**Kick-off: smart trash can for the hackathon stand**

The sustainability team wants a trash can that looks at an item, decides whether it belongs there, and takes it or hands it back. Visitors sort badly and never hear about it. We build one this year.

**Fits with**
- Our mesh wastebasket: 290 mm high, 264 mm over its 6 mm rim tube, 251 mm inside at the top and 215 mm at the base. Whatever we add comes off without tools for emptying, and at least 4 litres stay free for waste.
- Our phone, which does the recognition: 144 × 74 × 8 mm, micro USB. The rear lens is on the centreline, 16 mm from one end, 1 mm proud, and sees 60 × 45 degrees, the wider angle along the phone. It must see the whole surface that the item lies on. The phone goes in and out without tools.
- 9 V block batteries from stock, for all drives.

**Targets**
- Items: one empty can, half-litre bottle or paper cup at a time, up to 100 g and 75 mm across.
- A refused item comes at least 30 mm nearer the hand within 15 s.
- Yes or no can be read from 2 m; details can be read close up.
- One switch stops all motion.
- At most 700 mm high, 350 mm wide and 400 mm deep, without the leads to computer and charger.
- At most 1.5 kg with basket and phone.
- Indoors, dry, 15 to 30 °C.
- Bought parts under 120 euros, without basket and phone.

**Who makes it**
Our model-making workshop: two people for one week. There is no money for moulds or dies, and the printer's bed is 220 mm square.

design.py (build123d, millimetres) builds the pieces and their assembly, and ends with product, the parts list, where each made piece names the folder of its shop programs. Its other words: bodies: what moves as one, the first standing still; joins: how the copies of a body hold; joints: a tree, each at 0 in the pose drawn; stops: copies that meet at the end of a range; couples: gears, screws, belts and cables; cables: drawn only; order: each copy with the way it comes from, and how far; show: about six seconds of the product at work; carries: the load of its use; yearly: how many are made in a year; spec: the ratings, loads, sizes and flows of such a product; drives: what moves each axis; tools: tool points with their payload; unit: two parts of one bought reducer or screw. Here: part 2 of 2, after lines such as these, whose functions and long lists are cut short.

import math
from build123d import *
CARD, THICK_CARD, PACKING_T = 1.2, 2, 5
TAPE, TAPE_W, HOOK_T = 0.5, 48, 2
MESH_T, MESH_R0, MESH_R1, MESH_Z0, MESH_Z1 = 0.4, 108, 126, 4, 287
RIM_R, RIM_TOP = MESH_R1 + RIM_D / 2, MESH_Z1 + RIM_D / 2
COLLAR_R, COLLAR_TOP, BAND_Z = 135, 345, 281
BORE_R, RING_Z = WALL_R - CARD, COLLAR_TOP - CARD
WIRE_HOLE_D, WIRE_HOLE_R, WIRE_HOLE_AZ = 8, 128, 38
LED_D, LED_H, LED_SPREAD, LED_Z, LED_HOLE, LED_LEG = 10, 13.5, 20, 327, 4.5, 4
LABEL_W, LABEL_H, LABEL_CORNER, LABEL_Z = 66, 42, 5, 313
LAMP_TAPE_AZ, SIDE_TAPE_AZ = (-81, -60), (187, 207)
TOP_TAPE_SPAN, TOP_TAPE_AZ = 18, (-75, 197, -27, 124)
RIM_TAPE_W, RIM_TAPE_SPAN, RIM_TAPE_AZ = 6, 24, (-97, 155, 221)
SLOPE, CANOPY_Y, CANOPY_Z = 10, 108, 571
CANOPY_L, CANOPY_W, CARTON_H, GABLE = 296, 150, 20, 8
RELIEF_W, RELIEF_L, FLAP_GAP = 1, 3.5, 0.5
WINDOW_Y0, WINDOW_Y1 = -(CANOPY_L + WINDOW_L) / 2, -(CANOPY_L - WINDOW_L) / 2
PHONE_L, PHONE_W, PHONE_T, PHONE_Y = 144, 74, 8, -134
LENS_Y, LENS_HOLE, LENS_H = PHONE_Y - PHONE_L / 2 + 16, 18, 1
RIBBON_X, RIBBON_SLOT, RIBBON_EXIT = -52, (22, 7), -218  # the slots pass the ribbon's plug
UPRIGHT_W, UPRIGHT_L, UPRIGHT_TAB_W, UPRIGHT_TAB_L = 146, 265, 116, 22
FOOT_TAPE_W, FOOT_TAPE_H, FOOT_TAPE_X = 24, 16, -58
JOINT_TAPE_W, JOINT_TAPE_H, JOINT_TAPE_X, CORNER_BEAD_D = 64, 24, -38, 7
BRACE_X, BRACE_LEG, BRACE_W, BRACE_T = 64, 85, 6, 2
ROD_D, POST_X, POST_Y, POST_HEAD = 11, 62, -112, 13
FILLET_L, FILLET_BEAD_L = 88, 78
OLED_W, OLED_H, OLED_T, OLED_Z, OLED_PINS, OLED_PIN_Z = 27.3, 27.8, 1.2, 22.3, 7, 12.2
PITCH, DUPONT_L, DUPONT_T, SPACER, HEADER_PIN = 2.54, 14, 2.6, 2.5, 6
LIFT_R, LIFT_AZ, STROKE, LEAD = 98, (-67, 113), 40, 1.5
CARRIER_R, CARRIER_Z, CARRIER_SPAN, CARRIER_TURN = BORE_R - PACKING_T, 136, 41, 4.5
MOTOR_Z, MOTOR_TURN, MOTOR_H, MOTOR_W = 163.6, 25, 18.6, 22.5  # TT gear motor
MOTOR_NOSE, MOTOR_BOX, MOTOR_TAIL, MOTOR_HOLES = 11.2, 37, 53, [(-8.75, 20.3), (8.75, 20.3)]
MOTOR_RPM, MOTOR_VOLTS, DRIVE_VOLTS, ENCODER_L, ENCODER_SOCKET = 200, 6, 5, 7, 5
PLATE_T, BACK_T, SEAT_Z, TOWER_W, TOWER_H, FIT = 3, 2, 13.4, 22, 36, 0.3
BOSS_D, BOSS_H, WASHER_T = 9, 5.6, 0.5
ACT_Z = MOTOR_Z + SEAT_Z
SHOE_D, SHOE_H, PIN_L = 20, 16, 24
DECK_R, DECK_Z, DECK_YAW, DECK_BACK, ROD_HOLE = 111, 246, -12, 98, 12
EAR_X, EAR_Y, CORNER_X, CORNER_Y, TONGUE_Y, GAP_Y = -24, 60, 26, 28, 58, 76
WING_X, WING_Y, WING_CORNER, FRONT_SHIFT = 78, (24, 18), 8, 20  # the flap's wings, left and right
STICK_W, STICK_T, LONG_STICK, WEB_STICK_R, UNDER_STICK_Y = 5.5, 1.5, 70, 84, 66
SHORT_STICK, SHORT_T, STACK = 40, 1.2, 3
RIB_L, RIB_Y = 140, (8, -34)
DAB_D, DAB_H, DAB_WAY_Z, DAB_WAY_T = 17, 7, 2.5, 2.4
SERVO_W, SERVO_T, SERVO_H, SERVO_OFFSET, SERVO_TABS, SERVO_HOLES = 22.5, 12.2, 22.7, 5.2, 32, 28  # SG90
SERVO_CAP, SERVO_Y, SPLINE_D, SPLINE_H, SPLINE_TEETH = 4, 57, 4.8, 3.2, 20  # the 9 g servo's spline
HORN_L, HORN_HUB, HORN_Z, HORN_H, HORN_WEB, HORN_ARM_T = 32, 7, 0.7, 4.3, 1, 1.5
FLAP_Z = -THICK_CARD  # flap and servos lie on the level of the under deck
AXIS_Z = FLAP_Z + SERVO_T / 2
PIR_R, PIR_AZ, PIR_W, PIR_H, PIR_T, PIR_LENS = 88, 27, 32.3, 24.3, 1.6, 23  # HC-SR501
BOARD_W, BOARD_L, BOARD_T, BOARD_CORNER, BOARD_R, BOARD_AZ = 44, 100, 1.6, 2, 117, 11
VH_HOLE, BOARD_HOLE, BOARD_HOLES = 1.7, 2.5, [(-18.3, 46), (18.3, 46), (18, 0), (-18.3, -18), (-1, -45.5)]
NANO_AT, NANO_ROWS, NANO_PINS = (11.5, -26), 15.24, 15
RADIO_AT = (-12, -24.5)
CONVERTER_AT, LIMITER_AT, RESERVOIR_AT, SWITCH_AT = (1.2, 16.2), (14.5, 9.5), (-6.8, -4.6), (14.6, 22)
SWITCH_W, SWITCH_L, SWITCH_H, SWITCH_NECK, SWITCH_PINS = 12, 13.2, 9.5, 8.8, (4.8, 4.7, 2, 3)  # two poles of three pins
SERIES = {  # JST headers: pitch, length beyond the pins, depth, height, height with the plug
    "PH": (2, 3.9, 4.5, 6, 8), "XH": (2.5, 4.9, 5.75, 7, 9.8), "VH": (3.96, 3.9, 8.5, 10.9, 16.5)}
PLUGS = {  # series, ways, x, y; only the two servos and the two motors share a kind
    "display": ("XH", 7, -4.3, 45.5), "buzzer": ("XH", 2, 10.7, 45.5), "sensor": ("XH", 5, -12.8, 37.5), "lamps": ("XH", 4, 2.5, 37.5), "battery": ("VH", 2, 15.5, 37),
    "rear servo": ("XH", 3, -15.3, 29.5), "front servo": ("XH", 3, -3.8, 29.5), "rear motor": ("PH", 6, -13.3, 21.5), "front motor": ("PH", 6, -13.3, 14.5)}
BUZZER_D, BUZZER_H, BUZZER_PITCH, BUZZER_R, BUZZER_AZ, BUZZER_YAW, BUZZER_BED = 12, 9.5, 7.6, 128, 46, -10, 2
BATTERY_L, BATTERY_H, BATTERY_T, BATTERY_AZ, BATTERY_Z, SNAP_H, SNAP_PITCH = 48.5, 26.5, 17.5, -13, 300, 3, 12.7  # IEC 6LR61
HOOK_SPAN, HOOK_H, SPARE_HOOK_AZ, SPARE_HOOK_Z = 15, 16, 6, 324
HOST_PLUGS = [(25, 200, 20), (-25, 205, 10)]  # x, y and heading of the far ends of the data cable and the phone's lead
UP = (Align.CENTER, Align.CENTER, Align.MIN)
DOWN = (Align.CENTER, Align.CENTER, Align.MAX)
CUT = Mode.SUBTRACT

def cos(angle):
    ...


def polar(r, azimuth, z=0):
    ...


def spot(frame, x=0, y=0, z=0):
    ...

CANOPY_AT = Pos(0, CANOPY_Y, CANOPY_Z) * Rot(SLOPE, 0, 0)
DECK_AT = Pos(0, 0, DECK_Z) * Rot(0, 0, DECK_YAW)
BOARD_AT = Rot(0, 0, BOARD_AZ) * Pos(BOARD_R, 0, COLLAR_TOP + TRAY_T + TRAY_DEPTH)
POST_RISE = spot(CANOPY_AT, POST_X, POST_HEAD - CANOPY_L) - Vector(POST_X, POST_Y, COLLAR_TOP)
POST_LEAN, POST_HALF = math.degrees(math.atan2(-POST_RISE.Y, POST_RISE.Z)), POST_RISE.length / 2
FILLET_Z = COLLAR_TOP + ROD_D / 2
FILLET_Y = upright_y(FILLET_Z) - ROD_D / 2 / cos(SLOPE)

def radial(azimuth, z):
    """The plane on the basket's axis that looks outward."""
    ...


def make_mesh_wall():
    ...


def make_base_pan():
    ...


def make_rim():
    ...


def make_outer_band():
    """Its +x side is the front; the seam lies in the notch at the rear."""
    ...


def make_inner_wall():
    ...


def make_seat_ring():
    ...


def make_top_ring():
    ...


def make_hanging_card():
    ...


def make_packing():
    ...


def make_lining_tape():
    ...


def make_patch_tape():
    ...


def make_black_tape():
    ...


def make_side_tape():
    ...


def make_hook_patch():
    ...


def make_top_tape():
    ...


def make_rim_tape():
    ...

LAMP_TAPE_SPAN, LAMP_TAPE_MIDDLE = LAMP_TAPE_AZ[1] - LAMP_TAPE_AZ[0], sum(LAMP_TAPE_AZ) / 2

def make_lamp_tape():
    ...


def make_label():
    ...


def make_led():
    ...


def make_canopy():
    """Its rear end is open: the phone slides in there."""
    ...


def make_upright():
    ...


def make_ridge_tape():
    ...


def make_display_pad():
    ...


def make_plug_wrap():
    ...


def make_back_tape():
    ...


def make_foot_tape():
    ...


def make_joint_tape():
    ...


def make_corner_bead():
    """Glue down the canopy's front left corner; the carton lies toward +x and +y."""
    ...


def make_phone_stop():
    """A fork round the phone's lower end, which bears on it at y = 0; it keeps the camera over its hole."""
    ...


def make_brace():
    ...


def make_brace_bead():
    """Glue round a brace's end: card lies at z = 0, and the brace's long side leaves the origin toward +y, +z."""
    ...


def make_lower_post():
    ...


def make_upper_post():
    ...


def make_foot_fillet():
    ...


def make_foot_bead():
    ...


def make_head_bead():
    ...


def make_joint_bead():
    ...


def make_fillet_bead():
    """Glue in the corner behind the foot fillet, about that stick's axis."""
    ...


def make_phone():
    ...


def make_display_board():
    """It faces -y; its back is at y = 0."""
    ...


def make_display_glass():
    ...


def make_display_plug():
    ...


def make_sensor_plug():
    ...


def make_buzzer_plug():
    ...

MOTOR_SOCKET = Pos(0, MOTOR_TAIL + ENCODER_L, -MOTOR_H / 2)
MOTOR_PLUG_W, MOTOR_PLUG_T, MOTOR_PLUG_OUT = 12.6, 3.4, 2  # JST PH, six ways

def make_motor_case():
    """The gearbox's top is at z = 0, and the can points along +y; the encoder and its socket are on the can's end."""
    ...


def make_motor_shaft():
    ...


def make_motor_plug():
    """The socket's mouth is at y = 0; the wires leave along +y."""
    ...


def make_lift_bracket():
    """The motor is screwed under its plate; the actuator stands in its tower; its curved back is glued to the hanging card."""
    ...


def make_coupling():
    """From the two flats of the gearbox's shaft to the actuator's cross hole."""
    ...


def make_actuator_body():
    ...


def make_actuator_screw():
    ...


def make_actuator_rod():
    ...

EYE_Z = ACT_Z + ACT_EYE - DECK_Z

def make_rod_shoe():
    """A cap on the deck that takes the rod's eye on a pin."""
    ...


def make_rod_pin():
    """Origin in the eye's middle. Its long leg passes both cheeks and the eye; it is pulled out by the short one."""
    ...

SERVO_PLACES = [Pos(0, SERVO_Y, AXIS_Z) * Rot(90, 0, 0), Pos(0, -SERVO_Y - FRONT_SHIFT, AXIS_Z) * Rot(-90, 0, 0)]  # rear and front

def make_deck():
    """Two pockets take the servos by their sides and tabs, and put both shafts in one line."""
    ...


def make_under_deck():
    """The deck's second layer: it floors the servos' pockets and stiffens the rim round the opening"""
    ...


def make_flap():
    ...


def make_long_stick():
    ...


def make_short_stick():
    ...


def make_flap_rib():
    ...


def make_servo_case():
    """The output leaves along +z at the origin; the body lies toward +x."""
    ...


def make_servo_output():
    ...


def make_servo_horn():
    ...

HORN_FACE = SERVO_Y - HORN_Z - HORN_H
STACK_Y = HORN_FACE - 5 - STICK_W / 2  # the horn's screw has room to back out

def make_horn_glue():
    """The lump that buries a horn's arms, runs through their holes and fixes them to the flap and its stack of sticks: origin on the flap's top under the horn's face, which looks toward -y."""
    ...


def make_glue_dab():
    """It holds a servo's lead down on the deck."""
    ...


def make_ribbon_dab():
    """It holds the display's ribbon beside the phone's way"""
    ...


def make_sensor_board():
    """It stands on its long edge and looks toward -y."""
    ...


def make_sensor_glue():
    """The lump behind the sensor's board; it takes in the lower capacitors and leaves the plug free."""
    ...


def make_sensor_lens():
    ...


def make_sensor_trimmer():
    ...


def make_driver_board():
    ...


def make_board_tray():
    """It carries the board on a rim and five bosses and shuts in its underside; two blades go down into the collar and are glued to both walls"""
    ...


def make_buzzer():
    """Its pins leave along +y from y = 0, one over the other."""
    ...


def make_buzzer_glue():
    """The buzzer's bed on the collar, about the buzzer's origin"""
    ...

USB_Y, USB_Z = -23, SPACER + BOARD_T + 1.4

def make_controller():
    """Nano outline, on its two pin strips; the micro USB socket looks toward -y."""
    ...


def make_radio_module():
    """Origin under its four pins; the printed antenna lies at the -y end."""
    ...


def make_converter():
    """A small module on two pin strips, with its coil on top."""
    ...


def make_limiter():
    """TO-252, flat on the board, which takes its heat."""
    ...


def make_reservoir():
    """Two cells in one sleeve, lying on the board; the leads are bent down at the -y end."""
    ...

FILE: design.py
def make_stop_switch():
    """A two-pole toggle; its lever stands above the plugs and is thrown along y."""
    with BuildPart() as switch:
        Box(SWITCH_W, SWITCH_L, SWITCH_H, align=UP)
        Cylinder(3, SWITCH_H + SWITCH_NECK, align=UP)
        with Locations(Pos(0, 0, 17) * Rot(12, 0, 0)):
            Cylinder(1.4, 12, align=UP)
    return switch.part


def keyed_plug(name):
    """A JST header about its row of pins, and the housing in it, whose two ribs fit only a header of its own length."""
    series, ways = PLUGS[name][:2]
    pitch, ends, depth, header_h, plug_h = SERIES[series]
    row = (ways - 1) * pitch
    with BuildPart() as plug:
        with Locations((0, -0.55)):
            Box(row + ends, depth, header_h, align=UP)
            Box(row + ends - 1.6, depth - 1.4, plug_h, align=UP)
        with Locations((0, -depth / 2 - 0.2)):
            with GridLocations(row, 0, 2, 1):
                Box(0.8, 0.7, plug_h, align=UP)
        with Locations((0, 0, plug_h)):
            with GridLocations(pitch, 0, ways, 1):
                Box(pitch - 0.6, pitch - 0.6, 1, align=DOWN, mode=CUT)
    return plug.part


def make_two_way_plug():
    return keyed_plug("buzzer")


def make_three_way_plug():
    return keyed_plug("rear servo")


def make_four_way_plug():
    return keyed_plug("lamps")


def make_five_way_plug():
    return keyed_plug("sensor")


def make_six_way_plug():
    return keyed_plug("rear motor")


def make_seven_way_plug():
    return keyed_plug("display")


def make_battery_plug():
    return keyed_plug("battery")


def make_battery():
    """Its studs point along +y from y = 0."""
    with BuildPart() as battery:
        Box(BATTERY_T, BATTERY_L - SNAP_H, BATTERY_H, align=(Align.CENTER, Align.MAX, Align.CENTER))
        fillet(battery.edges().filter_by(Axis.Y), 2.5)
        with Locations(Plane.XZ):
            for side, d in ((1, 5.8), (-1, 8.2)):
                with Locations((0, side * SNAP_PITCH / 2)):
                    Cylinder(d / 2, SNAP_H, align=DOWN)
    return battery.part


def make_battery_clip():
    with BuildPart() as clip:
        with BuildSketch(Plane.XZ.offset(-0.5)):
            SlotOverall(25.5, 13, rotation=90)
        extrude(amount=-5)
        with Locations(Plane.XZ):
            for side, d in ((1, 5.8), (-1, 8.2)):
                with Locations((0, side * SNAP_PITCH / 2)):
                    Cylinder(d / 2, SNAP_H, align=DOWN, mode=CUT)
    return clip.part


USB_PLUG_L, USB_PLUG_W, USB_PLUG_T, HOST_PLUG_L, HOST_PLUG_T = 20, 10.5, 6, 24, 7.5
STRAP_W, STRAP_T, STRAP_R, STRAP_SPAN = 2.5, 1.5, 26, 70


def micro_plug():
    """Its tongue enters the socket along +y from y = 0."""
    with BuildPart() as plug:
        with BuildSketch(Plane.XZ.offset(1.5)):
            RectangleRounded(USB_PLUG_W, USB_PLUG_T, 2)
        extrude(amount=USB_PLUG_L - 1.5)
        with Locations((0, 1.25)):
            Box(6.9, 6, 1.85)
    return plug.part


def make_usb_plug():
    """With the two ribs of its strain relief and the strap that ties up its cable."""
    with BuildPart() as plug:
        add(micro_plug())
        with BuildSketch(*[Plane.XZ.offset(USB_PLUG_L - back) for back in (STRAP_W, 2.5 * STRAP_W)]):
            RectangleRounded(USB_PLUG_W + 1.4, USB_PLUG_T + 1.4, 2.7)
        extrude(amount=STRAP_W)
        with BuildSketch():
            with BuildLine():
                CenterArc((-USB_PLUG_W / 2, STRAP_W / 2 - USB_PLUG_L + STRAP_R), STRAP_R, -90, -STRAP_SPAN)
            trace(line_width=STRAP_T)
        extrude(amount=STRAP_W / 2, both=True)
    return plug.part


def make_phone_plug():
    return micro_plug()


def make_host_plug():
    """USB A, lying on the table; its cable leaves at y = 0."""
    with BuildPart() as plug:
        with BuildSketch(Plane.XZ):
            with Locations((0, HOST_PLUG_T / 2)):
                RectangleRounded(15.5, HOST_PLUG_T, 2)
        extrude(amount=-HOST_PLUG_L)
        with Locations((0, HOST_PLUG_L + 6, HOST_PLUG_T / 2)):
            Box(12, 12, 4.5)
            Box(11.4, 12, 3.9, mode=CUT)
    return plug.part


def pan_screw(d, length, head_d, head_h):
    """ISO 7045."""
    with BuildPart() as screw:
        Cylinder(head_d / 2, head_h, align=UP)
        fillet(screw.edges().sort_by(Axis.Z)[-1], head_h / 2)
        Cylinder(d / 2, length, align=DOWN)
        chamfer(screw.edges().sort_by(Axis.Z)[0], 0.12 * d)
        with Locations((0, 0, head_h)):
            Box(d, d / 4, head_h / 2, align=DOWN, mode=CUT)
            Box(d / 4, d, head_h / 2, align=DOWN, mode=CUT)
    return screw.part


def make_motor_screw():
    return pan_screw(3, 30, 5.6, 2.4)


def make_horn_screw():
    return pan_screw(2, 5, 4, 1.6)


def make_board_screw():
    """Thread-forming, 2.2 x 6.5."""
    with BuildPart() as screw:
        add(pan_screw(2.2, 4.7, 4.2, 1.8))
        with Locations((0, 0, -4.7)):
            Cone(0.2, 0.8, 1.8, align=DOWN)
    return screw.part


def make_motor_nut():
    """ISO 10511: its nylon ring locks it against the gear motor's shaking."""
    with BuildPart() as nut:
        with BuildSketch():
            RegularPolygon(2.75, 6, major_radius=False)
        extrude(amount=2.4)
        Cylinder(2.6, 4, align=UP)
        chamfer(nut.edges().sort_by(Axis.Z)[-1], 0.4)
        Cylinder(1.5, 4, align=UP, mode=CUT)
    return nut.part


def make_motor_washer():
    """ISO 7089."""
    with BuildPart() as washer:
        Cylinder(3.5, WASHER_T, align=UP)
        Cylinder(1.6, WASHER_T, align=UP, mode=CUT)
    return washer.part


# ---------------------------------------------------------------- places

LIFTS = [Rot(0, 0, azimuth) * Pos(LIFT_R, 0, 0) for azimuth in LIFT_AZ]
MOTORS = [lift * Pos(0, 0, MOTOR_Z) * Rot(0, 0, MOTOR_TURN) for lift in LIFTS]
CARRIER_AZ = [azimuth + CARRIER_TURN for azimuth in LIFT_AZ]
CARRIERS = [Rot(0, 0, azimuth) for azimuth in CARRIER_AZ]
ENDS = [DECK_AT * Pos(0, 0, FLAP_Z), DECK_AT * Pos(0, -FRONT_SHIFT, FLAP_Z) * Rot(0, 0, 180)]  # rear and front end of the flap's top
SERVOS = [DECK_AT * place for place in SERVO_PLACES]
DABS = [DECK_AT * Pos(40, 86.5), DECK_AT * Pos(94, -26) * Rot(0, 0, 75)]
RIBBON_DAB_AT = CANOPY_AT * Pos(RIBBON_X - 4, -170, CARD) * Rot(0, 0, 90)
PHONE_PLUG_AT = CANOPY_AT * Pos(0, PHONE_Y + PHONE_L / 2, CARD + PHONE_T / 2) * Rot(0, 0, 180)
BUZZER_AT = Pos(polar(BUZZER_R, BUZZER_AZ, COLLAR_TOP + BUZZER_BED + BUZZER_D / 2)) * Rot(0, 0, BUZZER_YAW - 90) * Pos(0, BUZZER_H / 2)
BUZZER_PINS = [BUZZER_AT * Pos(0, 0, side * BUZZER_PITCH / 2) for side in (1, -1)]
LEAD_COUPLING_AT = Pos(48, 86, 333) * Rot(0, 9, 0) * Rot(0, 0, 50) * Rot(90, 0, 0)
SENSOR_AT = DECK_AT * Rot(0, 0, PIR_AZ - 90) * Pos(0, PIR_R)
SENSOR_PLUG_AT = SENSOR_AT * Pos(0, PIR_T + SPACER, 5)
FEET = [Pos(side * POST_X, POST_Y, COLLAR_TOP) for side in (-1, 1)]
KNEES = [foot * Rot(POST_LEAN, 0, 0) * Pos(0, 0, POST_HALF) for foot in FEET]
HEADS = [CANOPY_AT * Pos(side * POST_X, POST_HEAD - CANOPY_L) * Rot(0, 180, 0) for side in (-1, 1)]
BRACE_ENDS = [Pos(0, -BRACE_LEG, 0) * Rot(0, 180, 0), Pos(0, 0, -BRACE_LEG) * Rot(90, 0, 0)]
DISPLAY_AT = CANOPY_AT * Pos(0, -CANOPY_L, OLED_Z)
DISPLAY_PLUG_AT = DISPLAY_AT * Pos(0, SPACER, OLED_PIN_Z)
LED_AZ = (-90 - LED_SPREAD, -90 + LED_SPREAD)
LEDS = [Location(radial(azimuth, LED_Z).offset(r)) * Rot(0, 0, 90) for azimuth, r in zip(LED_AZ, (COLLAR_R, COLLAR_R + TAPE))]
BATTERY_AT = Rot(0, 0, BATTERY_AZ) * Pos(COLLAR_R + HOOK_T + BATTERY_T / 2 - 0.3, (BATTERY_L - SNAP_H) / 2, BATTERY_Z)  # pressed into its hook tape, from which it peels off
NANO_PLACE = BOARD_AT * Pos(*NANO_AT, BOARD_T)
USB_AT = NANO_PLACE * Pos(0, USB_Y, USB_Z)
HOSTS = [Pos(x, y) * Rot(0, 0, heading) for x, y, heading in HOST_PLUGS]
UPRIGHT_FOOT = (COLLAR_TOP - spot(CANOPY_AT, 0, -CARTON_H).Z) / cos(SLOPE)


def on_board(name):
    return BOARD_AT * Pos(*PLUGS[name][2:], BOARD_T)


if __name__ == "__main__":
    hanging_card, packing, lining_tape, patch_tape, black_tape = make_hanging_card(), make_packing(), make_lining_tape(), make_patch_tape(), make_black_tape()
    top_tape, hook_patch, ridge_tape, brace, led = make_top_tape(), make_hook_patch(), make_ridge_tape(), make_brace(), make_led()
    brace_bead, motor_plug, glue_dab, motor_washer = make_brace_bead(), make_motor_plug(), make_glue_dab(), make_motor_washer()
    lower_post, upper_post, foot_bead, joint_bead, head_bead = make_lower_post(), make_upper_post(), make_foot_bead(), make_joint_bead(), make_head_bead()
    motor_case, motor_shaft, motor_screw, motor_nut = make_motor_case(), make_motor_shaft(), make_motor_screw(), make_motor_nut()
    lift_bracket, coupling, rod_shoe, rod_pin = make_lift_bracket(), make_coupling(), make_rod_shoe(), make_rod_pin()
    actuator_body, actuator_screw, actuator_rod = make_actuator_body(), make_actuator_screw(), make_actuator_rod()
    servo_case, servo_output, servo_horn, horn_screw, horn_glue = make_servo_case(), make_servo_output(), make_servo_horn(), make_horn_screw(), make_horn_glue()
    long_stick, short_stick, flap_rib, trimmer, rim_tape = make_long_stick(), make_short_stick(), make_flap_rib(), make_sensor_trimmer(), make_rim_tape()
    three_way, six_way, buzzer_plug, board_screw, host_plug = make_three_way_plug(), make_six_way_plug(), make_buzzer_plug(), make_board_screw(), make_host_plug()
    assembly = Compound(children=[
        Pos() * make_base_pan(),  # Base pan-1
        Pos() * make_mesh_wall(),  # Mesh wall-1
        Pos(0, 0, MESH_Z1) * Rot(0, 0, 90) * make_rim(),  # Rim-1
        Rot(0, 0, CARRIER_AZ[0]) * make_inner_wall(),  # Inner wall-1
        Pos(0, 0, RIM_TOP) * make_seat_ring(),  # Seat ring-1
        Rot(0, 0, -90) * make_outer_band(),  # Outer band-1
        Pos(0, 0, RING_Z) * make_top_ring(),  # Top ring-1
        *[carrier * Rot(0, 0, 90) * lining_tape for carrier in CARRIERS],  # Lining tape
        Rot(0, 0, LAMP_TAPE_MIDDLE) * make_lamp_tape(),  # Lamp tape-1
        Rot(0, 0, sum(SIDE_TAPE_AZ) / 2) * make_side_tape(),  # Side tape-1
        *[Pos(0, 0, COLLAR_TOP) * Rot(0, 0, azimuth) * top_tape for azimuth in TOP_TAPE_AZ],  # Top tape
        *[Pos(0, 0, COLLAR_TOP) * Rot(0, 0, azimuth) * rim_tape for azimuth in RIM_TAPE_AZ],  # Rim tape
        Pos(0, 0, LABEL_Z) * Rot(0, 0, -90) * make_label(),  # Label-1
        LEDS[0] * led,  # Red LED-1
        LEDS[1] * led,  # Green LED-1
        *[carrier * packing for carrier in CARRIERS],  # Packing
        *[carrier * hanging_card for carrier in CARRIERS],  # Hanging card
        *[carrier * patch_tape for carrier in CARRIERS],  # Patch tape
        *[carrier * black_tape for carrier in CARRIERS],  # Black tape
        *[lift * Pos(0, 0, MOTOR_Z) * lift_bracket for lift in LIFTS],  # Lift bracket
        *[motor * motor_case for motor in MOTORS],  # Lift motor
        *[motor * motor_shaft for motor in MOTORS],  # Motor shaft
        *[motor * Pos(*hole, -MOTOR_H) * Rot(180, 0, 0) * motor_screw for motor in MOTORS for hole in MOTOR_HOLES],  # Motor screw
        *[motor * Pos(*hole, BOSS_H) * motor_washer for motor in MOTORS for hole in MOTOR_HOLES],  # Motor washer
        *[motor * Pos(*hole, BOSS_H + WASHER_T) * motor_nut for motor in MOTORS for hole in MOTOR_HOLES],  # Motor nut
        *[motor * MOTOR_SOCKET * motor_plug for motor in MOTORS],  # Motor plug
        *[motor * coupling for motor in MOTORS],  # Coupling
        *[lift * Pos(0, 0, ACT_Z) * actuator_body for lift in LIFTS],  # Actuator body
        *[motor * Pos(0, 0, SEAT_Z) * actuator_screw for motor in MOTORS],  # Actuator screw
        *[lift * Pos(0, 0, ACT_Z) * actuator_rod for lift in LIFTS],  # Actuator rod
        *[lift * Pos(0, 0, DECK_Z) * rod_shoe for lift in LIFTS],  # Rod shoe
        *[lift * Pos(0, 0, DECK_Z + EYE_Z) * Rot(90, 0, 0) * rod_pin for lift in LIFTS],  # Rod pin
        DECK_AT * Pos(0, 0, -THICK_CARD) * make_deck(),  # Deck-1
        DECK_AT * Pos(0, 0, -2 * THICK_CARD) * make_under_deck(),  # Under deck-1
        LIFTS[1] * Pos(WEB_STICK_R - LIFT_R, 0, DECK_Z) * Rot(0, 0, 90) * long_stick,  # Long stick-1
        DECK_AT * Pos(CORNER_X, UNDER_STICK_Y, -2 * THICK_CARD - STICK_T) * long_stick,  # Long stick-2
        *[servo * servo_case for servo in SERVOS],  # Servo
        *[servo * servo_output for servo in SERVOS],  # Servo output
        *[servo * servo_horn for servo in SERVOS],  # Servo horn
        *[servo * Pos(0, 0, SPLINE_H + HORN_WEB) * horn_screw for servo in SERVOS],  # Horn screw
        DECK_AT * Pos(0, 0, FLAP_Z - THICK_CARD) * make_flap(),  # Flap-1
        *[DECK_AT * Pos(0, y, FLAP_Z - THICK_CARD - STICK_T) * flap_rib for y in RIB_Y],  # Flap rib
        *[end * Pos(0, STACK_Y, k * SHORT_T) * short_stick for end in ENDS for k in range(STACK)],  # Short stick
        *[end * Pos(0, HORN_FACE) * horn_glue for end in ENDS],  # Horn glue
        *[dab * glue_dab for dab in DABS],  # Glue dab
        SENSOR_AT * make_sensor_board(),  # Sensor board-1
        SENSOR_AT * make_sensor_lens(),  # Sensor lens-1
        SENSOR_AT * make_sensor_glue(),  # Sensor glue-1
        *[SENSOR_AT * Pos(x, PIR_T, PIR_H - 1) * trimmer for x in (-4, 4)],  # Sensor trimmer
        SENSOR_PLUG_AT * make_sensor_plug(),  # Sensor plug-1
        CANOPY_AT * make_upright(),  # Upright-1
        CANOPY_AT * Pos(0, 0, -UPRIGHT_L / 2) * Rot(-90, 0, 0) * make_back_tape(),  # Back tape-1
        CANOPY_AT * Pos(FOOT_TAPE_X, -CARTON_H, UPRIGHT_FOOT + FOOT_TAPE_H / 2) * Rot(90, 0, 0) * make_foot_tape(),  # Foot tape-1
        CANOPY_AT * Pos(JOINT_TAPE_X, -CARTON_H, -RELIEF_L - JOINT_TAPE_H / 2) * Rot(90, 0, 0) * make_joint_tape(),  # Joint tape-1
        Pos(-FILLET_L / 2, FILLET_Y, FILLET_Z) * Rot(0, 90, 0) * make_foot_fillet(),  # Foot fillet-1
        Pos(0, FILLET_Y, FILLET_Z) * make_fillet_bead(),  # Fillet bead-1
        *[knee * Rot(0, 180, 0) * lower_post for knee in KNEES],  # Lower post
        *[knee * upper_post for knee in KNEES],  # Upper post
        *[foot * foot_bead for foot in FEET],  # Foot bead
        *[knee * joint_bead for knee in KNEES],  # Joint bead
        *[head * head_bead for head in HEADS],  # Head bead
        CANOPY_AT * make_canopy(),  # Canopy-1
        CANOPY_AT * Pos(-CANOPY_W / 2, -CANOPY_L) * make_corner_bead(),  # Corner bead-1
        RIBBON_DAB_AT * make_ribbon_dab(),  # Ribbon dab-1
        *[CANOPY_AT * Pos(0, y) * ridge_tape for y in (-CANOPY_L, WINDOW_Y1)],  # Ridge tape
        *[CANOPY_AT * Location(Plane((x - BRACE_T / 2, -CARTON_H - BRACE_LEG / 2, -BRACE_LEG / 2), (0, 1, -1), (1, 0, 0))) * brace for x in (-BRACE_X, BRACE_X)],  # Brace
        *[CANOPY_AT * Pos(x, -CARTON_H) * end * brace_bead for x in (-BRACE_X, BRACE_X) for end in BRACE_ENDS],  # Brace bead
        CANOPY_AT * Pos(0, PHONE_Y - PHONE_L / 2, CARD) * make_phone_stop(),  # Phone stop-1
        CANOPY_AT * Pos(0, PHONE_Y, CARD) * make_phone(),  # Phone-1
        PHONE_PLUG_AT * make_phone_plug(),  # Phone plug-1
        CANOPY_AT * Pos(0, 0.5 - CANOPY_L) * make_display_pad(),  # Display pad-1
        DISPLAY_AT * make_display_board(),  # Display board-1
        DISPLAY_AT * make_display_glass(),  # Display glass-1
        DISPLAY_PLUG_AT * make_display_plug(),  # Display plug-1
        DISPLAY_PLUG_AT * make_plug_wrap(),  # Plug wrap-1
        BOARD_AT * make_board_tray(),  # Board tray-1
        BOARD_AT * make_driver_board(),  # Driver board-1
        *[BOARD_AT * Pos(*hole, BOARD_T) * board_screw for hole in BOARD_HOLES],  # Board screw
        NANO_PLACE * make_controller(),  # Controller-1
        BOARD_AT * Pos(*RADIO_AT, BOARD_T) * make_radio_module(),  # Radio module-1
        BOARD_AT * Pos(*CONVERTER_AT, BOARD_T) * make_converter(),  # Converter-1
        BOARD_AT * Pos(*LIMITER_AT, BOARD_T) * make_limiter(),  # Limiter-1
        BOARD_AT * Pos(*RESERVOIR_AT, BOARD_T) * make_reservoir(),  # Reservoir-1
        BOARD_AT * Pos(*SWITCH_AT, BOARD_T) * make_stop_switch(),  # Stop switch-1
        on_board("buzzer") * make_two_way_plug(),  # Two-way plug-1
        *[on_board(name) * three_way for name in ("rear servo", "front servo")],  # Three-way plug
        on_board("lamps") * make_four_way_plug(),  # Four-way plug-1
        on_board("sensor") * make_five_way_plug(),  # Five-way plug-1
        *[on_board(name) * six_way for name in ("front motor", "rear motor")],  # Six-way plug
        on_board("display") * make_seven_way_plug(),  # Seven-way plug-1
        on_board("battery") * make_battery_plug(),  # Battery plug-1
        BUZZER_AT * make_buzzer(),  # Buzzer-1
        BUZZER_AT * make_buzzer_glue(),  # Buzzer glue-1
        *[pin * buzzer_plug for pin in BUZZER_PINS],  # Buzzer plug
        *[Pos(0, 0, z) * Rot(0, 0, azimuth) * hook_patch for azimuth, z in ((BATTERY_AZ, BATTERY_Z), (SPARE_HOOK_AZ, SPARE_HOOK_Z))],  # Hook patch
        BATTERY_AT * make_battery(),  # Battery-1
        BATTERY_AT * make_battery_clip(),  # Battery clip-1
        USB_AT * make_usb_plug(),  # USB plug-1
        *[host * host_plug for host in HOSTS],  # Host plug
    ])


# ---------------------------------------------------------------- cables
# Rails
#   9 V: 6LR61 battery, through its own plug, the first pole of the switch SW1, a fuse and a MOSFET against reversal; 0.7 A at most.
#   5 V: step-down converter U1 from 9 V, which holds from 5.4 V up; it gives 0.75 A at most, and takes 4 W then.
#     That leaves a fresh block (2 ohms) at 8.0 V and a half-used one (7.8 V, 3 ohms) at 5.7 V.
#   5 V drives: from 5 V through the current limiter Q2, 0.67 A, into a 1 F reservoir, and on through the second pole of SW1 (the stop: it cuts every drive).
#     Both servos at their rated torque take 0.45 A, or both lifts 0.5 A, at 4.8 V; lifts and servos never run together.
#     The reservoir gives the starts: 1.3 A for 0.1 s leave 4.7 V. In a jam it empties to 2.5 V, which puts 0.85 W into each servo at most;
#     the controller reads the sag on A6, turns the flap back and sounds the buzzer.
#   5 V logic: from 5 V, ahead of the limiter, through a diode, or from the USB cable; 0.08 A.   The phone charges from its own USB lead.
# Loads
#   Rear and front servo (0.65 A stalled): drive rail, pulses from D9 and D10, each by a brown, red and orange lead.
#   Front and rear lift motor (0.25 A, 0.83 A stalled): drive rail through the two 1.2 A bridges of U2, each by the outer wires of a six-way lead.
#   Their encoders: logic rail, D2 and D3, by the inner wires. Each rod is run down to its clutch once after switching on, and counted from there.
#   Infrared sensor: logic rail and A7, by three jumpers; its own series diode makes a reversed plug harmless.   Display: logic rail and SPI, by the seven-way ribbon.
#   Red and green LED: A3 and A4 through 330 ohms, by pairs inside the collar.   Buzzer: D8 through 100 ohms, by a red and a grey jumper.
#   Server: the radio module, or the USB cable.   There are no brakes and no fans; each servo holds its own potentiometer.
WIRE_D, MOTOR_WIRE_D, WIRE_PITCH, WIRE_R = 1.2, 1, 1.3, BORE_R - 3
X, Y, Z = Vector(1, 0, 0), Vector(0, 1, 0), Vector(0, 0, 1)


def way(frame, x, y, z):
    return spot(frame, x, y, z) - spot(frame)


def station(body, frame, at, heading, across, pitch=WIRE_PITCH):
    """A place that a lead passes, in a piece's frame: its heading there, and the way along which its wires lie side by side."""
    return body, spot(frame, *at), way(frame, *heading).normalized(), way(frame, *across).normalized() * pitch


def round_wall(r, azimuth, z, heading, across, pitch=WIRE_PITCH):
    """The same about the basket's axis: x is outward, y anticlockwise."""
    return station("frame", Rot(0, 0, azimuth), (r, 0, z), heading, across, pitch)


def in_air(at, heading, across):
    return station("frame", Pos(), at, heading, across)


def into_plug(name, side=1, shift=0, step=1):
    """shift: the wires' middle, in ways from the plug's; step: 2 where every other way is blank."""
    pitch, *_, height = SERIES[PLUGS[name][0]]
    return [station("frame", on_board(name), (shift * pitch, 0, height + rise), -Z, X * side, step * pitch) for rise in (3, 0)]


def lead(colours, stations, d=WIRE_D):
    return [{"d": d, "finish": f"{colour} plastic", "through": [[body, list(at + across * (k - (len(colours) - 1) / 2)), list(heading)] for body, at, heading, across in stations]}
            for k, colour in enumerate(colours)]


def over_board(x, y, z, heading, across):
    return station("frame", BOARD_AT, (x, y, z), heading, across)


def from_motor(motor):
    return [station("frame", motor * MOTOR_SOCKET, (0, y, 0), Y, X, SERIES["PH"][0]) for y in (0, MOTOR_PLUG_OUT + 2)]


def from_buzzer(pin):
    return [station("frame", pin, (0, y, 0), Y, X) for y in (HEADER_PIN, DUPONT_L + 1)]


def round_collar(azimuths, z):
    return [round_wall(WIRE_HOLE_R, azimuth, z, Y, Z) for azimuth in azimuths]


SERVO_COLOURS = ["#5a3420", "#c8201a", "#f07818"]
MOTOR_COLOURS = ["#b8b0b8", "black", "#1f3f90", "#1f3f90", "black", "#5a3420"]
SERVO_LEAD = (SERVO_OFFSET + SERVO_W / 2, 0, 3 - SERVO_CAP - SERVO_H)
LEAD_COUPLING = [station("frame", LEAD_COUPLING_AT, (0, side * DUPONT_L, 0), Y, X, PITCH) for side in (-1, 1)]
CABLES = [
    *lead(["black", "white", "grey", "#6a3fa0", "#1f4fb0", "#13855a", "#f0d020"], [
        *[station("frame", DISPLAY_PLUG_AT, (0, y, 0), Y, X, PITCH) for y in (HEADER_PIN, DUPONT_L + 1)],
        station("frame", CANOPY_AT, (20, -248, 37), (0.7, 1, 0.1), (1, -0.7, 0.5), 1.6),
        station("frame", CANOPY_AT, (54, -216, 41), (1, 0.8, 0), Z),
        station("frame", CANOPY_AT, (63, -202, 41), Y, Z),
        station("frame", CANOPY_AT, (51, -192, 39), (-1, 0, -0.2), Z),
        station("frame", CANOPY_AT, (14, -202, 25), (-1, -0.4, -0.4), (-0.4, 0, 1)),
        station("frame", CANOPY_AT, (-22, -219, 14), (-1, -0.2, -0.2), (0, 0.2, 1)),
        station("frame", CANOPY_AT, (RIBBON_X - 3, -206, 8), (-0.2, 1, -0.1), (0.8, 0.2, 0.6)),
        *[station("frame", RIBBON_DAB_AT, (side * DAB_D / 2, 0, DAB_WAY_Z), X, -Y) for side in (-1, 1)],
        station("frame", CANOPY_AT, (RIBBON_X, -20, 10), Y, X),
        station("frame", CANOPY_AT, (RIBBON_X, -CARTON_H / 2, 0), -Z, X),
        station("frame", CANOPY_AT, (RIBBON_X, -CARTON_H / 2, -120), -Z, X),
        station("frame", CANOPY_AT, (50, -CARTON_H / 2, RIBBON_EXIT), X, Z),
        station("frame", CANOPY_AT, (UPRIGHT_W / 2 + 3, -CARTON_H / 2, RIBBON_EXIT), X, Z),
        over_board(-6, 96, 22, (0, -1, 0.6), (0.7, 0.3, 0.7)),
        over_board(-4, 60, 31, -Y, X),
        *into_plug("display")]),
    *lead(SERVO_COLOURS, [
        station("deck", SERVOS[0], SERVO_LEAD, X, -Z),
        station("deck", DABS[0], (-9, 0, DAB_WAY_Z), X, Y),
        station("deck", DABS[0], (9, 0, DAB_WAY_Z), X, Y),
        station("deck", DABS[0], (19, -2, 16), Z, (0.4, 1, 0)),
        round_wall(96, 47, 325, (0, -0.5, 1), (-1, 0.3, 0)),
        over_board(-29, 33, 22, (1, -0.4, 0.7), (-0.6, 0, 1)),
        *into_plug("rear servo")]),

    *lead(SERVO_COLOURS, [
        station("deck", SERVOS[1], SERVO_LEAD, X, Z),
        station("deck", DECK_AT, (32, -86, 9), (0.8, 1, 0.2), (0.6, -0.5, 0.6)),
        station("deck", DECK_AT, (48.5, -69.3, 9), (1, 0.7, 0), Z),
        station("deck", DECK_AT, (80, -48, 7), (1, 0.9, -0.2), (0.7, -0.7, 0.5)),
        station("deck", DABS[1], (-9, 0, DAB_WAY_Z), X, -Y),
        station("deck", DABS[1], (9, 0, DAB_WAY_Z), X, -Y),
        station("deck", DABS[1], (22, 0, 18), Z, (0.5, -1, 0)),
        round_wall(88, -12, 335, (0, 0.2, 1), X),
        over_board(-22, -12, 28, (0.7, 0.7, 0.7), (1, -1, 0)),
        over_board(-5, 17, 36, (0.1, 1, 0), X),
        *into_plug("front servo")]),
    *lead(["#b8b0b8", "#8a7898", "#5a3420"], [
        *[station("deck", SENSOR_PLUG_AT, (0, y, 0), Y, X, PITCH) for y in (HEADER_PIN, DUPONT_L)],
        station("deck", SENSOR_PLUG_AT, (0, DUPONT_L + 6.5, 7), Z, X, PITCH),
        station("deck", SENSOR_PLUG_AT, (-16, 12, 27), (-1, -0.4, 0.4), (0.4, 0, 1)),
        in_air((60, 79, 297), (-1, 0.6, 0.6), (0.7, 0.7, 0.5)),
        *LEAD_COUPLING,
        in_air((64, 82, 374), (1, -0.4, 0.8), (0.4, 1, 0)),
        over_board(-22, 48, 41, (0.6, -1, 0), (1, 0.6, 0)),
        *into_plug("sensor", step=2)]),
    *lead(["black"] * 3, LEAD_COUPLING, d=PITCH),
    *lead(MOTOR_COLOURS, [
        *from_motor(MOTORS[0]),
        round_wall(102, -16, 166, (0.2, 1, 1), X),
        round_wall(111, -4, 205, (0.1, 0.3, 1), (0.5, -1, 0)),
        round_wall(WIRE_R, 0, DECK_Z - 10, Z, -Y),
        round_wall(WIRE_R, 1, 292, Z, -Y),
        round_wall(108, 3, 322, (-0.7, 0.1, 1), -Y),
        over_board(-28, -8, -2, (0, 0.2, 1), -Y),
        over_board(-21, 2, 23, (0.7, 1, 0.5), (1, -0.7, 0)),
        *into_plug("front motor")], d=MOTOR_WIRE_D),
    *lead(MOTOR_COLOURS, [
        *from_motor(MOTORS[1]),
        round_wall(92, 165, 167, Z, X),
        round_wall(86, 143, 184, -Y, X),
        round_wall(80, 100, 196, -Y, X),
        *[station("frame", DECK_AT, (42, 72.5, z), Z, X) for z in (-14, STROKE + 6)],  # the deck slides along it
        round_wall(84, 36, 332, (0, -0.5, 1), (0.5, -1, -0.4)),
        over_board(-31, 24, 8, (0.2, -0.1, 1), -Y),
        over_board(-22, 26, 26, (1, 0, 0.3), (0.3, -1, 0)),
        *into_plug("rear motor")], d=MOTOR_WIRE_D),
    *[wire for k, z in enumerate((318, 334)) for wire in lead(["#b8b0b8", "#8a7898"], [
        station("frame", LEDS[k], (0, 0, -LED_LEG), -Z, X, PITCH),
        round_wall(124.5, LED_AZ[k] + 3.5, LED_Z, Y, Z),
        *round_collar(range(LED_AZ[k] + 20, WIRE_HOLE_AZ - 7, 20), z),
        round_wall(WIRE_HOLE_R + 1.5 * (2 * k - 1), WIRE_HOLE_AZ, RING_Z - 1, Z, -Y),
        round_wall(WIRE_HOLE_R + 1.5 * (2 * k - 1), WIRE_HOLE_AZ, COLLAR_TOP + 6, Z, -Y),
        over_board(6 + 4 * k, 62, 16, (0.5, 0, 1), -Y),
        over_board(7 + 5 * k, 48, 36, (-0.2, -1, 0), X),
        *into_plug("lamps", shift=2 * k - 1)])],
    *lead(["#b8b0b8"], [
        *from_buzzer(BUZZER_PINS[1]),
        over_board(34, 64, 4, X, Y),
        over_board(62, 58, 12, (0.2, -0.6, 1), Y),
        over_board(30, 50, 24, (-1, -0.2, 0), Y),
        *into_plug("buzzer", shift=-0.5)]),
    *lead(["#c8201a"], [
        *from_buzzer(BUZZER_PINS[0]),
        over_board(22, 64, 12, (0.4, -0.4, 1), Y),
        over_board(17, 52, 22, (-0.6, -1, 0), X),
        *into_plug("buzzer", shift=0.5)]),
    *lead(["black", "#c8201a"], [
        station("frame", BATTERY_AT, (0, 5.5, 0), Y, X),
        round_wall(152, 10, 312, (0.4, 0.6, 1), X),
        over_board(38, 32, 12, (-0.1, 0.2, 1), -X),
        over_board(27, 37, 30, -X, -Z),
        *into_plug("battery")]),
    *lead(["#1596b0"], [
        station("frame", USB_AT, (0, -USB_PLUG_L, 0), -Y, X),
        round_wall(149, -30, 333, (0, 0, -1), Y),
        round_wall(145, -28, 280, (-0.1, 0.1, -1), Y),
        round_wall(134, -12, 205, (-0.1, 0.8, -1), Y),
        round_wall(130, 32, 95, (0.1, 1, -0.9), Y),
        round_wall(155, 70, 14, (0.7, 1, -0.6), Y),
        station("frame", HOSTS[0], (0, 0, HOST_PLUG_T / 2), Y, X)], d=4),
    *lead(["#201c48"], [
        station("frame", PHONE_PLUG_AT, (0, -USB_PLUG_L, 0), -Y, X),
        station("frame", CANOPY_AT, (-6, 2, 6), (-0.3, 1, 0), X),
        in_air((-58, 138, 545), (-1, 0, -1), Y),
        in_air((-90, 140, 458), -Z, Y),
        in_air((-68, 150, 428), (1, 0.3, -0.6), Y),
        in_air((-30, 170, 320), -Z, X),
        in_air((-20, 165, 50), -Z, X),
        station("frame", HOSTS[1], (0, 0, HOST_PLUG_T / 2), Y, X)], d=3.5)]


# ---------------------------------------------------------------- product

def made(name, material, finish):
    return {name: {"folder": name.lower().replace(" ", "_"), "material": material, "finish": finish}}


def bought(name, what, finish, grams, material="ABS", **more):
    return {name: {"bought": what, "finish": finish, "grams": grams, "material": material, **more}}


def copies(name, *numbers):
    return [f"{name}-{n}" for n in numbers]


def pairs(a, b, how="glue"):
    """The same join in both lifts, posts or servos."""
    return [[f"{a}-{n}", b if b[-1].isdigit() else f"{b}-{n}", how] for n in (1, 2)]


def glued(base, *others):
    return [[other, base, "glue"] for other in others]


def put(names, side, travel=30):
    return {"put": [names] if isinstance(names, str) else names, "from": list(side), "travel": travel}


def poured(*names):
    return {"put": list(names), "in_place": "poured"}


def lift_steps(n):
    lift, screws, inward = LIFTS[n - 1], (2 * n - 1, 2 * n), polar(-1, CARRIER_AZ[n - 1])
    return {"group": f"lift {n}", "steps": [
        {"put": [f"Lift bracket-{n}"]},
        put([f"Lift motor-{n}", f"Motor shaft-{n}"], -Z),
        put(copies("Motor screw", *screws), -Z),
        put(copies("Motor washer", *screws), Z, 40),
        put(copies("Motor nut", *screws), Z, 40),
        put(f"Motor plug-{n}", way(MOTORS[n - 1], 0, 1, 0), 10),
        put(f"Coupling-{n}", Z, 45),
        put([f"Actuator body-{n}", f"Actuator screw-{n}", f"Actuator rod-{n}"], Z),
        put(f"Hanging card-{n}", way(lift, 1, 0, 0)),
        put(f"Patch tape-{n}", inward),
        put([f"Black tape-{n}", f"Packing-{n}"], -inward)]}


def servo_steps(n):
    out = way(SERVOS[n - 1], 0, 0, 1)
    return {"group": f"servo {n}", "steps": [{"put": [f"Servo-{n}", f"Servo output-{n}"]}, put(f"Servo horn-{n}", out, 10), put(f"Horn screw-{n}", out, 10)]}


KRAFT, OLIVE, GREY, WOOD, HOT_MELT = "#a67c4e", "#6e7058", "#77777b paint", "#d9bd8e", "#e6e0cf plastic"
BASKET = "mesh wastebasket 264 x 290, expanded steel, powder coated"
TT_MOTOR = "TT gear motor 48:1, 3 to 6 V, 200 rpm at 6 V, with Hall encoder"
ACTUATOR = "Technic linear actuator 61927, lead screw 1.5 mm, stroke 40, with slip clutch"
SERVO = "SG90 micro servo 5 V, 0.18 N m"
SENSOR = "HC-SR501 infrared motion sensor 5 V"
DISPLAY = "OLED display 0.96 inch, 128 x 64, SPI, 5 V"
GLUE, GLUE_STICK = "hot-melt resin (EVA), from the glue gun", "hot-melt glue stick (EVA) 11 x 100, trimmed"
NORMAL, ALONG, POST_WAY, FLIP_AXIS = way(CANOPY_AT, 0, 0, 1), way(CANOPY_AT, 0, 1, 0), POST_RISE.normalized(), way(DECK_AT, 0, 1, 0)
HEADERS = {"Two-way plug": "buzzer", "Three-way plug": "rear servo", "Four-way plug": "lamps", "Five-way plug": "sensor", "Six-way plug": "rear motor", "Seven-way plug": "display", "Battery plug": "battery"}
ON_BOARD = ["Controller-1", "Radio module-1", "Converter-1", "Limiter-1", "Reservoir-1", "Stop switch-1", *[f"{name}-1" for name in HEADERS], "Three-way plug-2", "Six-way plug-2"]
TOP_TAPES = [*copies("Top tape", 1, 2, 3, 4), *copies("Rim tape", 1, 2, 3)]

product = {
    "name": "Smart trash can ()",
    "yearly": 1,  # a hackathon prototype
    "pieces": {
        **bought("Base pan", BASKET, GREY, 115, "steel DC01"), **bought("Mesh wall", BASKET, GREY, 230, "steel DC01"), **bought("Rim", BASKET, GREY, 55, "steel DC01"),
        **{key: value for name in ("Inner wall", "Seat ring", "Outer band", "Top ring", "Packing", "Hanging card", "Deck", "Under deck", "Flap", "Upright", "Canopy", "Phone stop") for key, value in made(name, "card", KRAFT).items()},
        **{key: value for name in ("Lining tape", "Lamp tape", "Side tape", "Top tape", "Patch tape", "Back tape", "Foot tape") for key, value in made(name, "fabric", OLIVE).items()},
        **made("Ridge tape", "fabric", "#9a9c90"), **made("Rim tape", "fabric", "#d8d2c0"), **made("Black tape", "fabric", "#1a1a1a"), **made("Label", "PET", "white plastic"),
        **made("Hook patch", "fabric", "#1a1a1a"), **made("Display pad", "fabric", "#1a1a1a"), **made("Plug wrap", "fabric", "#1a1a1a"), **made("Joint tape", "PET", "clear"),
        **made("Long stick", "beech", WOOD), **made("Short stick", "beech", WOOD), **made("Flap rib", "beech", WOOD), **made("Brace", "beech", WOOD),
        **bought("Lower post", GLUE_STICK, HOT_MELT, 8.4, "EVA"), **bought("Upper post", GLUE_STICK, HOT_MELT, 8.4, "EVA"), **bought("Foot fillet", GLUE_STICK, HOT_MELT, 7.9, "EVA"),
        **made("Lift bracket", "PETG", "grey plastic"), **made("Coupling", "PETG", "grey plastic"), **made("Rod shoe", "PETG", "grey plastic"),
        **made("Driver board", "FR4", "black"), **made("Board tray", "PETG", "black plastic"), "Board screw": {"bought": "TAPPING 2.2x6.5"},
        **bought("Foot bead", GLUE, HOT_MELT, 0.4, "resin"), **bought("Joint bead", GLUE, HOT_MELT, 0.15, "resin"), **bought("Head bead", GLUE, HOT_MELT, 0.4, "resin"),
        **bought("Fillet bead", GLUE, HOT_MELT, 0.6, "resin"), **bought("Horn glue", GLUE, HOT_MELT, 2.8, "resin"), **bought("Glue dab", GLUE, HOT_MELT, 0.8, "resin"),
        **bought("Brace bead", GLUE, HOT_MELT, 0.3, "resin"), **bought("Sensor glue", GLUE, HOT_MELT, 2.3, "resin"), **bought("Corner bead", GLUE, HOT_MELT, 0.3, "resin"),
        **bought("Ribbon dab", GLUE, HOT_MELT, 0.7, "resin"), **bought("Buzzer glue", GLUE, HOT_MELT, 0.2, "resin"),
        **bought("Lift motor", TT_MOTOR, "#e8c020 plastic", 32), **bought("Motor shaft", TT_MOTOR, "white plastic", 1, "PA6"),
        **bought("Motor plug", "JST PH keyed plug, 6-way, 2 A", "white plastic", 0.3, "PA6"),
        "Motor screw": {"bought": "ISO7045 M3x30"}, "Motor washer": {"bought": "ISO7089 M3"}, "Motor nut": {"bought": "ISO10511 M3"},
        "Horn screw": {"bought": "ISO7045 M2x5"},
        **bought("Actuator body", ACTUATOR, "#a0a5a9 plastic", 7), **bought("Actuator screw", ACTUATOR, "orange plastic", 5), **bought("Actuator rod", ACTUATOR, "#6c6e68 plastic", 3),
        **bought("Rod pin", "Technic friction pin 6558, 4.8 x 24, with stop collar", "#6c6e68 plastic", 0.3),
        **bought("Servo", SERVO, "#1c3a9a plastic", 8.5),
        **bought("Servo output", SERVO, "white plastic", 0.5, "PA6", threads=[{"male": False, "d": 2, "pitch": 0.4, "from": [0, 0, SPLINE_H], "to": [0, 0, SPLINE_H - 5]}]),
        **bought("Servo horn", "two-arm horn, 20 splines, for a 9 g micro servo", "white plastic", 0.3, "PA6"),
        **bought("Sensor board", SENSOR, "#1c6a3a plastic", 4.5, "FR4"), **bought("Sensor lens", SENSOR, "white plastic", 1.5, "HDPE"), **bought("Sensor trimmer", SENSOR, "orange plastic", 0.3),
        **bought("Sensor plug", "jumper housing 1 x 3, 2.54 pitch", "black plastic", 0.4),
        **bought("Buzzer", "piezo buzzer 12 x 9.5, 3 to 5 V 10 mA", "black plastic", 1.5), **bought("Buzzer plug", "jumper housing 1 x 1, 2.54 pitch", "black plastic", 0.15),
        **bought("Display board", DISPLAY, "#14305a plastic", 2, "FR4"), **bought("Display glass", DISPLAY, "#08080c plastic", 1.5, "glass"),
        **bought("Display plug", "jumper housing 1 x 7, 2.54 pitch", "black plastic", 1),
        **bought("Red LED", "LED 10 mm red, 2 V 20 mA", "#c01020 plastic", 1, "resin"), **bought("Green LED", "LED 10 mm green, 2.1 V 20 mA", "#109050 plastic", 1, "resin"),
        **bought("Phone", "smartphone 144 x 74 x 8 with rear camera, micro USB", "#16161a plastic", 145, "glass"), **bought("Phone plug", "micro USB plug of a charging cable", "#201c48 plastic", 3),
        **bought("Controller", "Arduino Nano v3 compatible controller, micro USB", "#15181c plastic", 7, "FR4"),
        **bought("Radio module", "Bluetooth LE serial module 5 V, printed antenna", "#1e3a2a plastic", 2, "FR4"),
        **bought("Converter", "step-down converter module 5 V 0.75 A, from 5.4 V up", "#1c3a6a plastic", 2, "FR4"),
        **bought("Limiter", "P-channel power transistor TO-252, for the 0.67 A limiter", "black plastic", 0.4, "resin"),
        **bought("Reservoir", "double-layer capacitor 1 F 5.5 V, 0.2 ohm, two cells in one sleeve", "#20304a plastic", 4),
        **bought("Stop switch", "miniature toggle switch, two-pole, 3 A, with board pins", "#c8201a plastic", 6),
        **{key: value for name, use in HEADERS.items()
           for key, value in bought(name, "JST {} connector, {}-way header with keyed plug, 2 A or more".format(*PLUGS[use]), "black plastic", 0.3 * PLUGS[use][1], "PA6").items()},
        **bought("Battery", "9 V alkaline battery 6LR61", "#1f7a3c paint", 45, "steel DC01"), **bought("Battery clip", "snap connector for 6LR61", "black plastic", 2),
        **bought("USB plug", "micro USB plug of a data cable", "#1596b0 plastic", 3), **bought("Host plug", "USB A plug of a data cable", "#1596b0 plastic", 6)},
    "bodies": {
        "frame": ["Base pan-1"],
        "deck": ["Deck-1", "Under deck-1", *copies("Long stick", 1, 2), "Sensor board-1", "Sensor lens-1", "Sensor glue-1", "Sensor plug-1",
                 *[copy for name in ("Actuator rod", "Rod shoe", "Rod pin", "Servo", "Sensor trimmer", "Glue dab") for copy in copies(name, 1, 2)]],
        "flap": ["Flap-1", *copies("Flap rib", 1, 2), *copies("Short stick", *range(1, 2 * STACK + 1)),
                 *[copy for name in ("Servo output", "Servo horn", "Horn screw", "Horn glue") for copy in copies(name, 1, 2)]],
        **{f"spindle {n}": [f"Motor shaft-{n}", f"Coupling-{n}", f"Actuator screw-{n}"] for n in (1, 2)}},
    "joins": [
        ["Seat ring-1", "Rim-1", "rests"],
        *glued("Seat ring-1", "Inner wall-1", "Outer band-1"),
        *glued("Inner wall-1", "Top ring-1", *copies("Lining tape", 1, 2), *copies("Packing", 1, 2), "Board tray-1"),
        *glued("Outer band-1", "Top ring-1", "Lamp tape-1", "Side tape-1", "Label-1", "Red LED-1", *copies("Hook patch", 1, 2), "Board tray-1"),
        *glued("Lamp tape-1", "Green LED-1"),
        *glued("Top ring-1", *TOP_TAPES, "Upright-1", "Fillet bead-1", "Board tray-1", "Buzzer glue-1", *copies("Lower post", 1, 2), *copies("Foot bead", 1, 2)),
        *pairs("Hanging card", "Packing"), *pairs("Patch tape", "Hanging card"), *pairs("Black tape", "Hanging card"), *pairs("Lift bracket", "Hanging card"), *pairs("Actuator body", "Lift bracket"),
        *pairs("Rod pin", "Actuator rod", "press"),
        *glued("Deck-1", "Under deck-1", *copies("Rod shoe", 1, 2), "Long stick-1", *copies("Glue dab", 1, 2), "Sensor glue-1"),
        *glued("Under deck-1", "Long stick-2", *copies("Servo", 1, 2)),
        *glued("Sensor glue-1", "Sensor board-1"),
        *glued("Flap-1", *copies("Flap rib", 1, 2), *copies("Short stick", 1, STACK + 1), *copies("Horn glue", 1, 2)),
        *[[f"Short stick-{n}", f"Short stick-{n + 1}", "glue"] for n in range(1, 2 * STACK) if n != STACK],
        *pairs("Horn glue", "Servo horn"), ["Horn glue-1", f"Short stick-{STACK}", "glue"], ["Horn glue-2", f"Short stick-{2 * STACK}", "glue"],
        *glued("Upright-1", "Back tape-1", "Foot tape-1", "Joint tape-1", "Fillet bead-1", "Canopy-1", *copies("Brace bead", 2, 4)),
        *glued("Fillet bead-1", "Foot fillet-1"), *glued("Brace-1", *copies("Brace bead", 1, 2)), *glued("Brace-2", *copies("Brace bead", 3, 4)),
        *pairs("Lower post", "Upper post"), *pairs("Foot bead", "Lower post"), *pairs("Joint bead", "Lower post"), *pairs("Joint bead", "Upper post"), *pairs("Head bead", "Upper post"),
        *glued("Canopy-1", *copies("Upper post", 1, 2), *copies("Head bead", 1, 2), *copies("Brace bead", 1, 3), *copies("Ridge tape", 1, 2), "Phone stop-1", "Display board-1", "Corner bead-1", "Ribbon dab-1"),
        ["Phone-1", "Canopy-1", "rests"],
        *glued("Ridge tape-1", "Display pad-1"), *glued("Display plug-1", "Plug wrap-1"),
        *glued("Buzzer glue-1", "Buzzer-1"),
        *[[part, "Driver board-1", "solder"] for part in ON_BOARD],
        *glued("Hook patch-1", "Battery-1"),
        ["Sensor plug-1", "Sensor board-1", "press"], ["Display plug-1", "Display board-1", "press"], ["Battery clip-1", "Battery-1", "press"], ["USB plug-1", "Controller-1", "press"],
        ["Phone plug-1", "Phone-1", "press"], *pairs("Motor plug", "Lift motor", "press"), *pairs("Buzzer plug", "Buzzer-1", "press")],
    "joints": [
        # The controller holds both encoders to one count, so the two rods move as one slide
        {"name": "lift", "type": "slide", "on": "frame", "moves": "deck", "at": list(spot(LIFTS[0], z=DECK_Z)), "axis": [0, 0, 1], "range": [0, STROKE]},
        {"name": "flip", "type": "hinge", "on": "deck", "moves": "flap", "at": list(spot(DECK_AT, z=AXIS_Z)), "axis": list(FLIP_AXIS), "range": [-90, 90]},
        *[{"name": f"spindle {n}", "type": "hinge", "on": "frame", "moves": f"spindle {n}", "at": list(spot(MOTORS[n - 1])), "axis": [0, 0, 1]} for n in (1, 2)]],
    "stops": [{"joint": "lift", "at": end, "between": ["Actuator rod-1", "Actuator body-1"]} for end in (0, STROKE)],
    "couples": [{"follows": f"spindle {n}", "drive": "lift", "ratio": -360 / LEAD, "between": [f"Actuator screw-{n}", f"Actuator rod-{n}"], "unit": True} for n in (1, 2)],
    "drives": [  # a lift's peak is where its clutch slips
        *[{"joint": "lift", "by": [f"Lift motor-{n}", f"Motor shaft-{n}"], "rated": 10, "peak": 25, "speed": round(MOTOR_RPM * DRIVE_VOLTS / MOTOR_VOLTS / 60 * LEAD, 1), "brake": False} for n in (1, 2)],
        *[{"joint": "flip", "by": [f"Servo-{n}", f"Servo output-{n}"], "rated": 0.06, "peak": 0.18, "speed": 600, "brake": False} for n in (1, 2)]],
    "tools": [{"on": "Flap-1", "at": list(spot(DECK_AT, 3 - WING_X, 0, FLAP_Z)), "payload_kg": 0.1}],
    "carries": [{"on": ["Flap-1"], "newtons": 1}],
    "cables": CABLES,
    "order": [
        {"put": ["Base pan-1", "Mesh wall-1", "Rim-1"]},
        {"group": "lid", "steps": [
            {"put": ["Inner wall-1"]}, put("Seat ring-1", Z, 70), put("Outer band-1", Z, 70),
            put("Lamp tape-1", polar(1, LAMP_TAPE_MIDDLE)), put("Red LED-1", polar(1, LED_AZ[0])), put("Green LED-1", polar(1, LED_AZ[1])),
            put("Top ring-1", Z, 45),  # it closes the collar over the lamps' wires
            *[put(f"Lining tape-{n}", polar(-1, azimuth + 90)) for n, azimuth in zip((1, 2), CARRIER_AZ)],
            put("Side tape-1", polar(1, sum(SIDE_TAPE_AZ) / 2)), put("Label-1", -Y),
            put(TOP_TAPES, Z),
            put("Hook patch-1", polar(1, BATTERY_AZ)), put("Hook patch-2", polar(1, SPARE_HOOK_AZ)),
            *[step for n in (1, 2) for step in (lift_steps(n), {"put": [f"@lift {n}"], "path": [list(polar(-40, CARRIER_AZ[n - 1])), [0, 0, -220]]})],
            {"group": "platform", "steps": [
                {"put": ["Under deck-1"]}, put("Deck-1", Z), put([*copies("Rod shoe", 1, 2), "Long stick-1"], Z),
                *[step for n in (1, 2) for step in (servo_steps(n), put(f"@servo {n}", Z))],
                {"group": "flap", "steps": [{"put": ["Flap-1"]}, *[put(copies("Short stick", k, k + STACK), Z) for k in range(1, STACK + 1)]]},
                put("@flap", -Z), poured(*copies("Horn glue", 1, 2)),  # flap and under deck lie flat on the bench, and both servos are driven to their middle
                put(["Long stick-2", *copies("Flap rib", 1, 2)], -Z),
                put(["Sensor board-1", "Sensor lens-1", *copies("Sensor trimmer", 1, 2)], Z), put("Sensor plug-1", way(SENSOR_AT, 0, 1, 0)), poured("Sensor glue-1", *copies("Glue dab", 1, 2))]},
            put("@platform", Z, 120), *[put(f"Rod pin-{n}", way(LIFTS[n - 1], 0, 1, 0), PIN_L) for n in (1, 2)],
            put("Upright-1", ALONG), put("Back tape-1", ALONG), put(["Foot tape-1", "Joint tape-1"], -ALONG), put("Foot fillet-1", -Y), poured("Fillet bead-1"),
            put(copies("Lower post", 1, 2), POST_WAY), put(copies("Upper post", 1, 2), POST_WAY), poured(*copies("Foot bead", 1, 2), *copies("Joint bead", 1, 2)),
            put("Canopy-1", NORMAL), poured(*copies("Head bead", 1, 2), "Corner bead-1"), put(copies("Brace", 1, 2), (-NORMAL - ALONG).normalized()), poured(*copies("Brace bead", 1, 2, 3, 4)),
            {"put": ["Phone stop-1"], "path": [list(ALONG * 20), list(NORMAL * 50)]},
            put(copies("Ridge tape", 1, 2), NORMAL), put("Display pad-1", NORMAL),
            put(["Display board-1", "Display glass-1"], -ALONG), put("Display plug-1", ALONG, 10), put("Plug wrap-1", NORMAL), poured("Ribbon dab-1"),
            put("Board tray-1", Z),
            {"group": "electronics", "steps": [{"put": ["Driver board-1"]}, put(ON_BOARD, Z)]}, put("@electronics", Z),
            put(copies("Board screw", *range(1, len(BOARD_HOLES) + 1)), Z),
            poured("Buzzer glue-1"), put("Buzzer-1", Z), put(copies("Buzzer plug", 1, 2), way(BUZZER_AT, 0, 1, 0), 10),
            put("Battery-1", polar(1, BATTERY_AZ)), put("Battery clip-1", way(BATTERY_AT, 0, 1, 0), 10)]},
        put("@lid", Z, 170),
        put("USB plug-1", way(USB_AT, 0, -1, 0), 15), put(copies("Host plug", 1, 2), Z),
        # The phone slides in and out at the canopy's open rear end with its lead on; a finger in the window pushes it
        {"group": "phone", "steps": [{"put": ["Phone-1"]}, put("Phone plug-1", ALONG, 10)]},
        {"put": ["@phone"], "path": [list(NORMAL * (LENS_H + FIT)), list(ALONG * (PHONE_L - PHONE_Y))]}],
    "show": [
        {"light": True, "seconds": 0.5},
        {"move": {"flip": -90}, "seconds": 0.8}, {"move": {"flip": 0}, "seconds": 0.8},  # accepted: the item drops in
        {"move": {"lift": STROKE}, "seconds": 2}, {"move": {"lift": 0}, "seconds": 2}],
    "spec": {"grams": 1350, "volts": 9,
             "work": [{"drive": "lift", "by": "motor", "out": "lift", "travel": STROKE, "newtons": 5, "rated": 20}]},
}
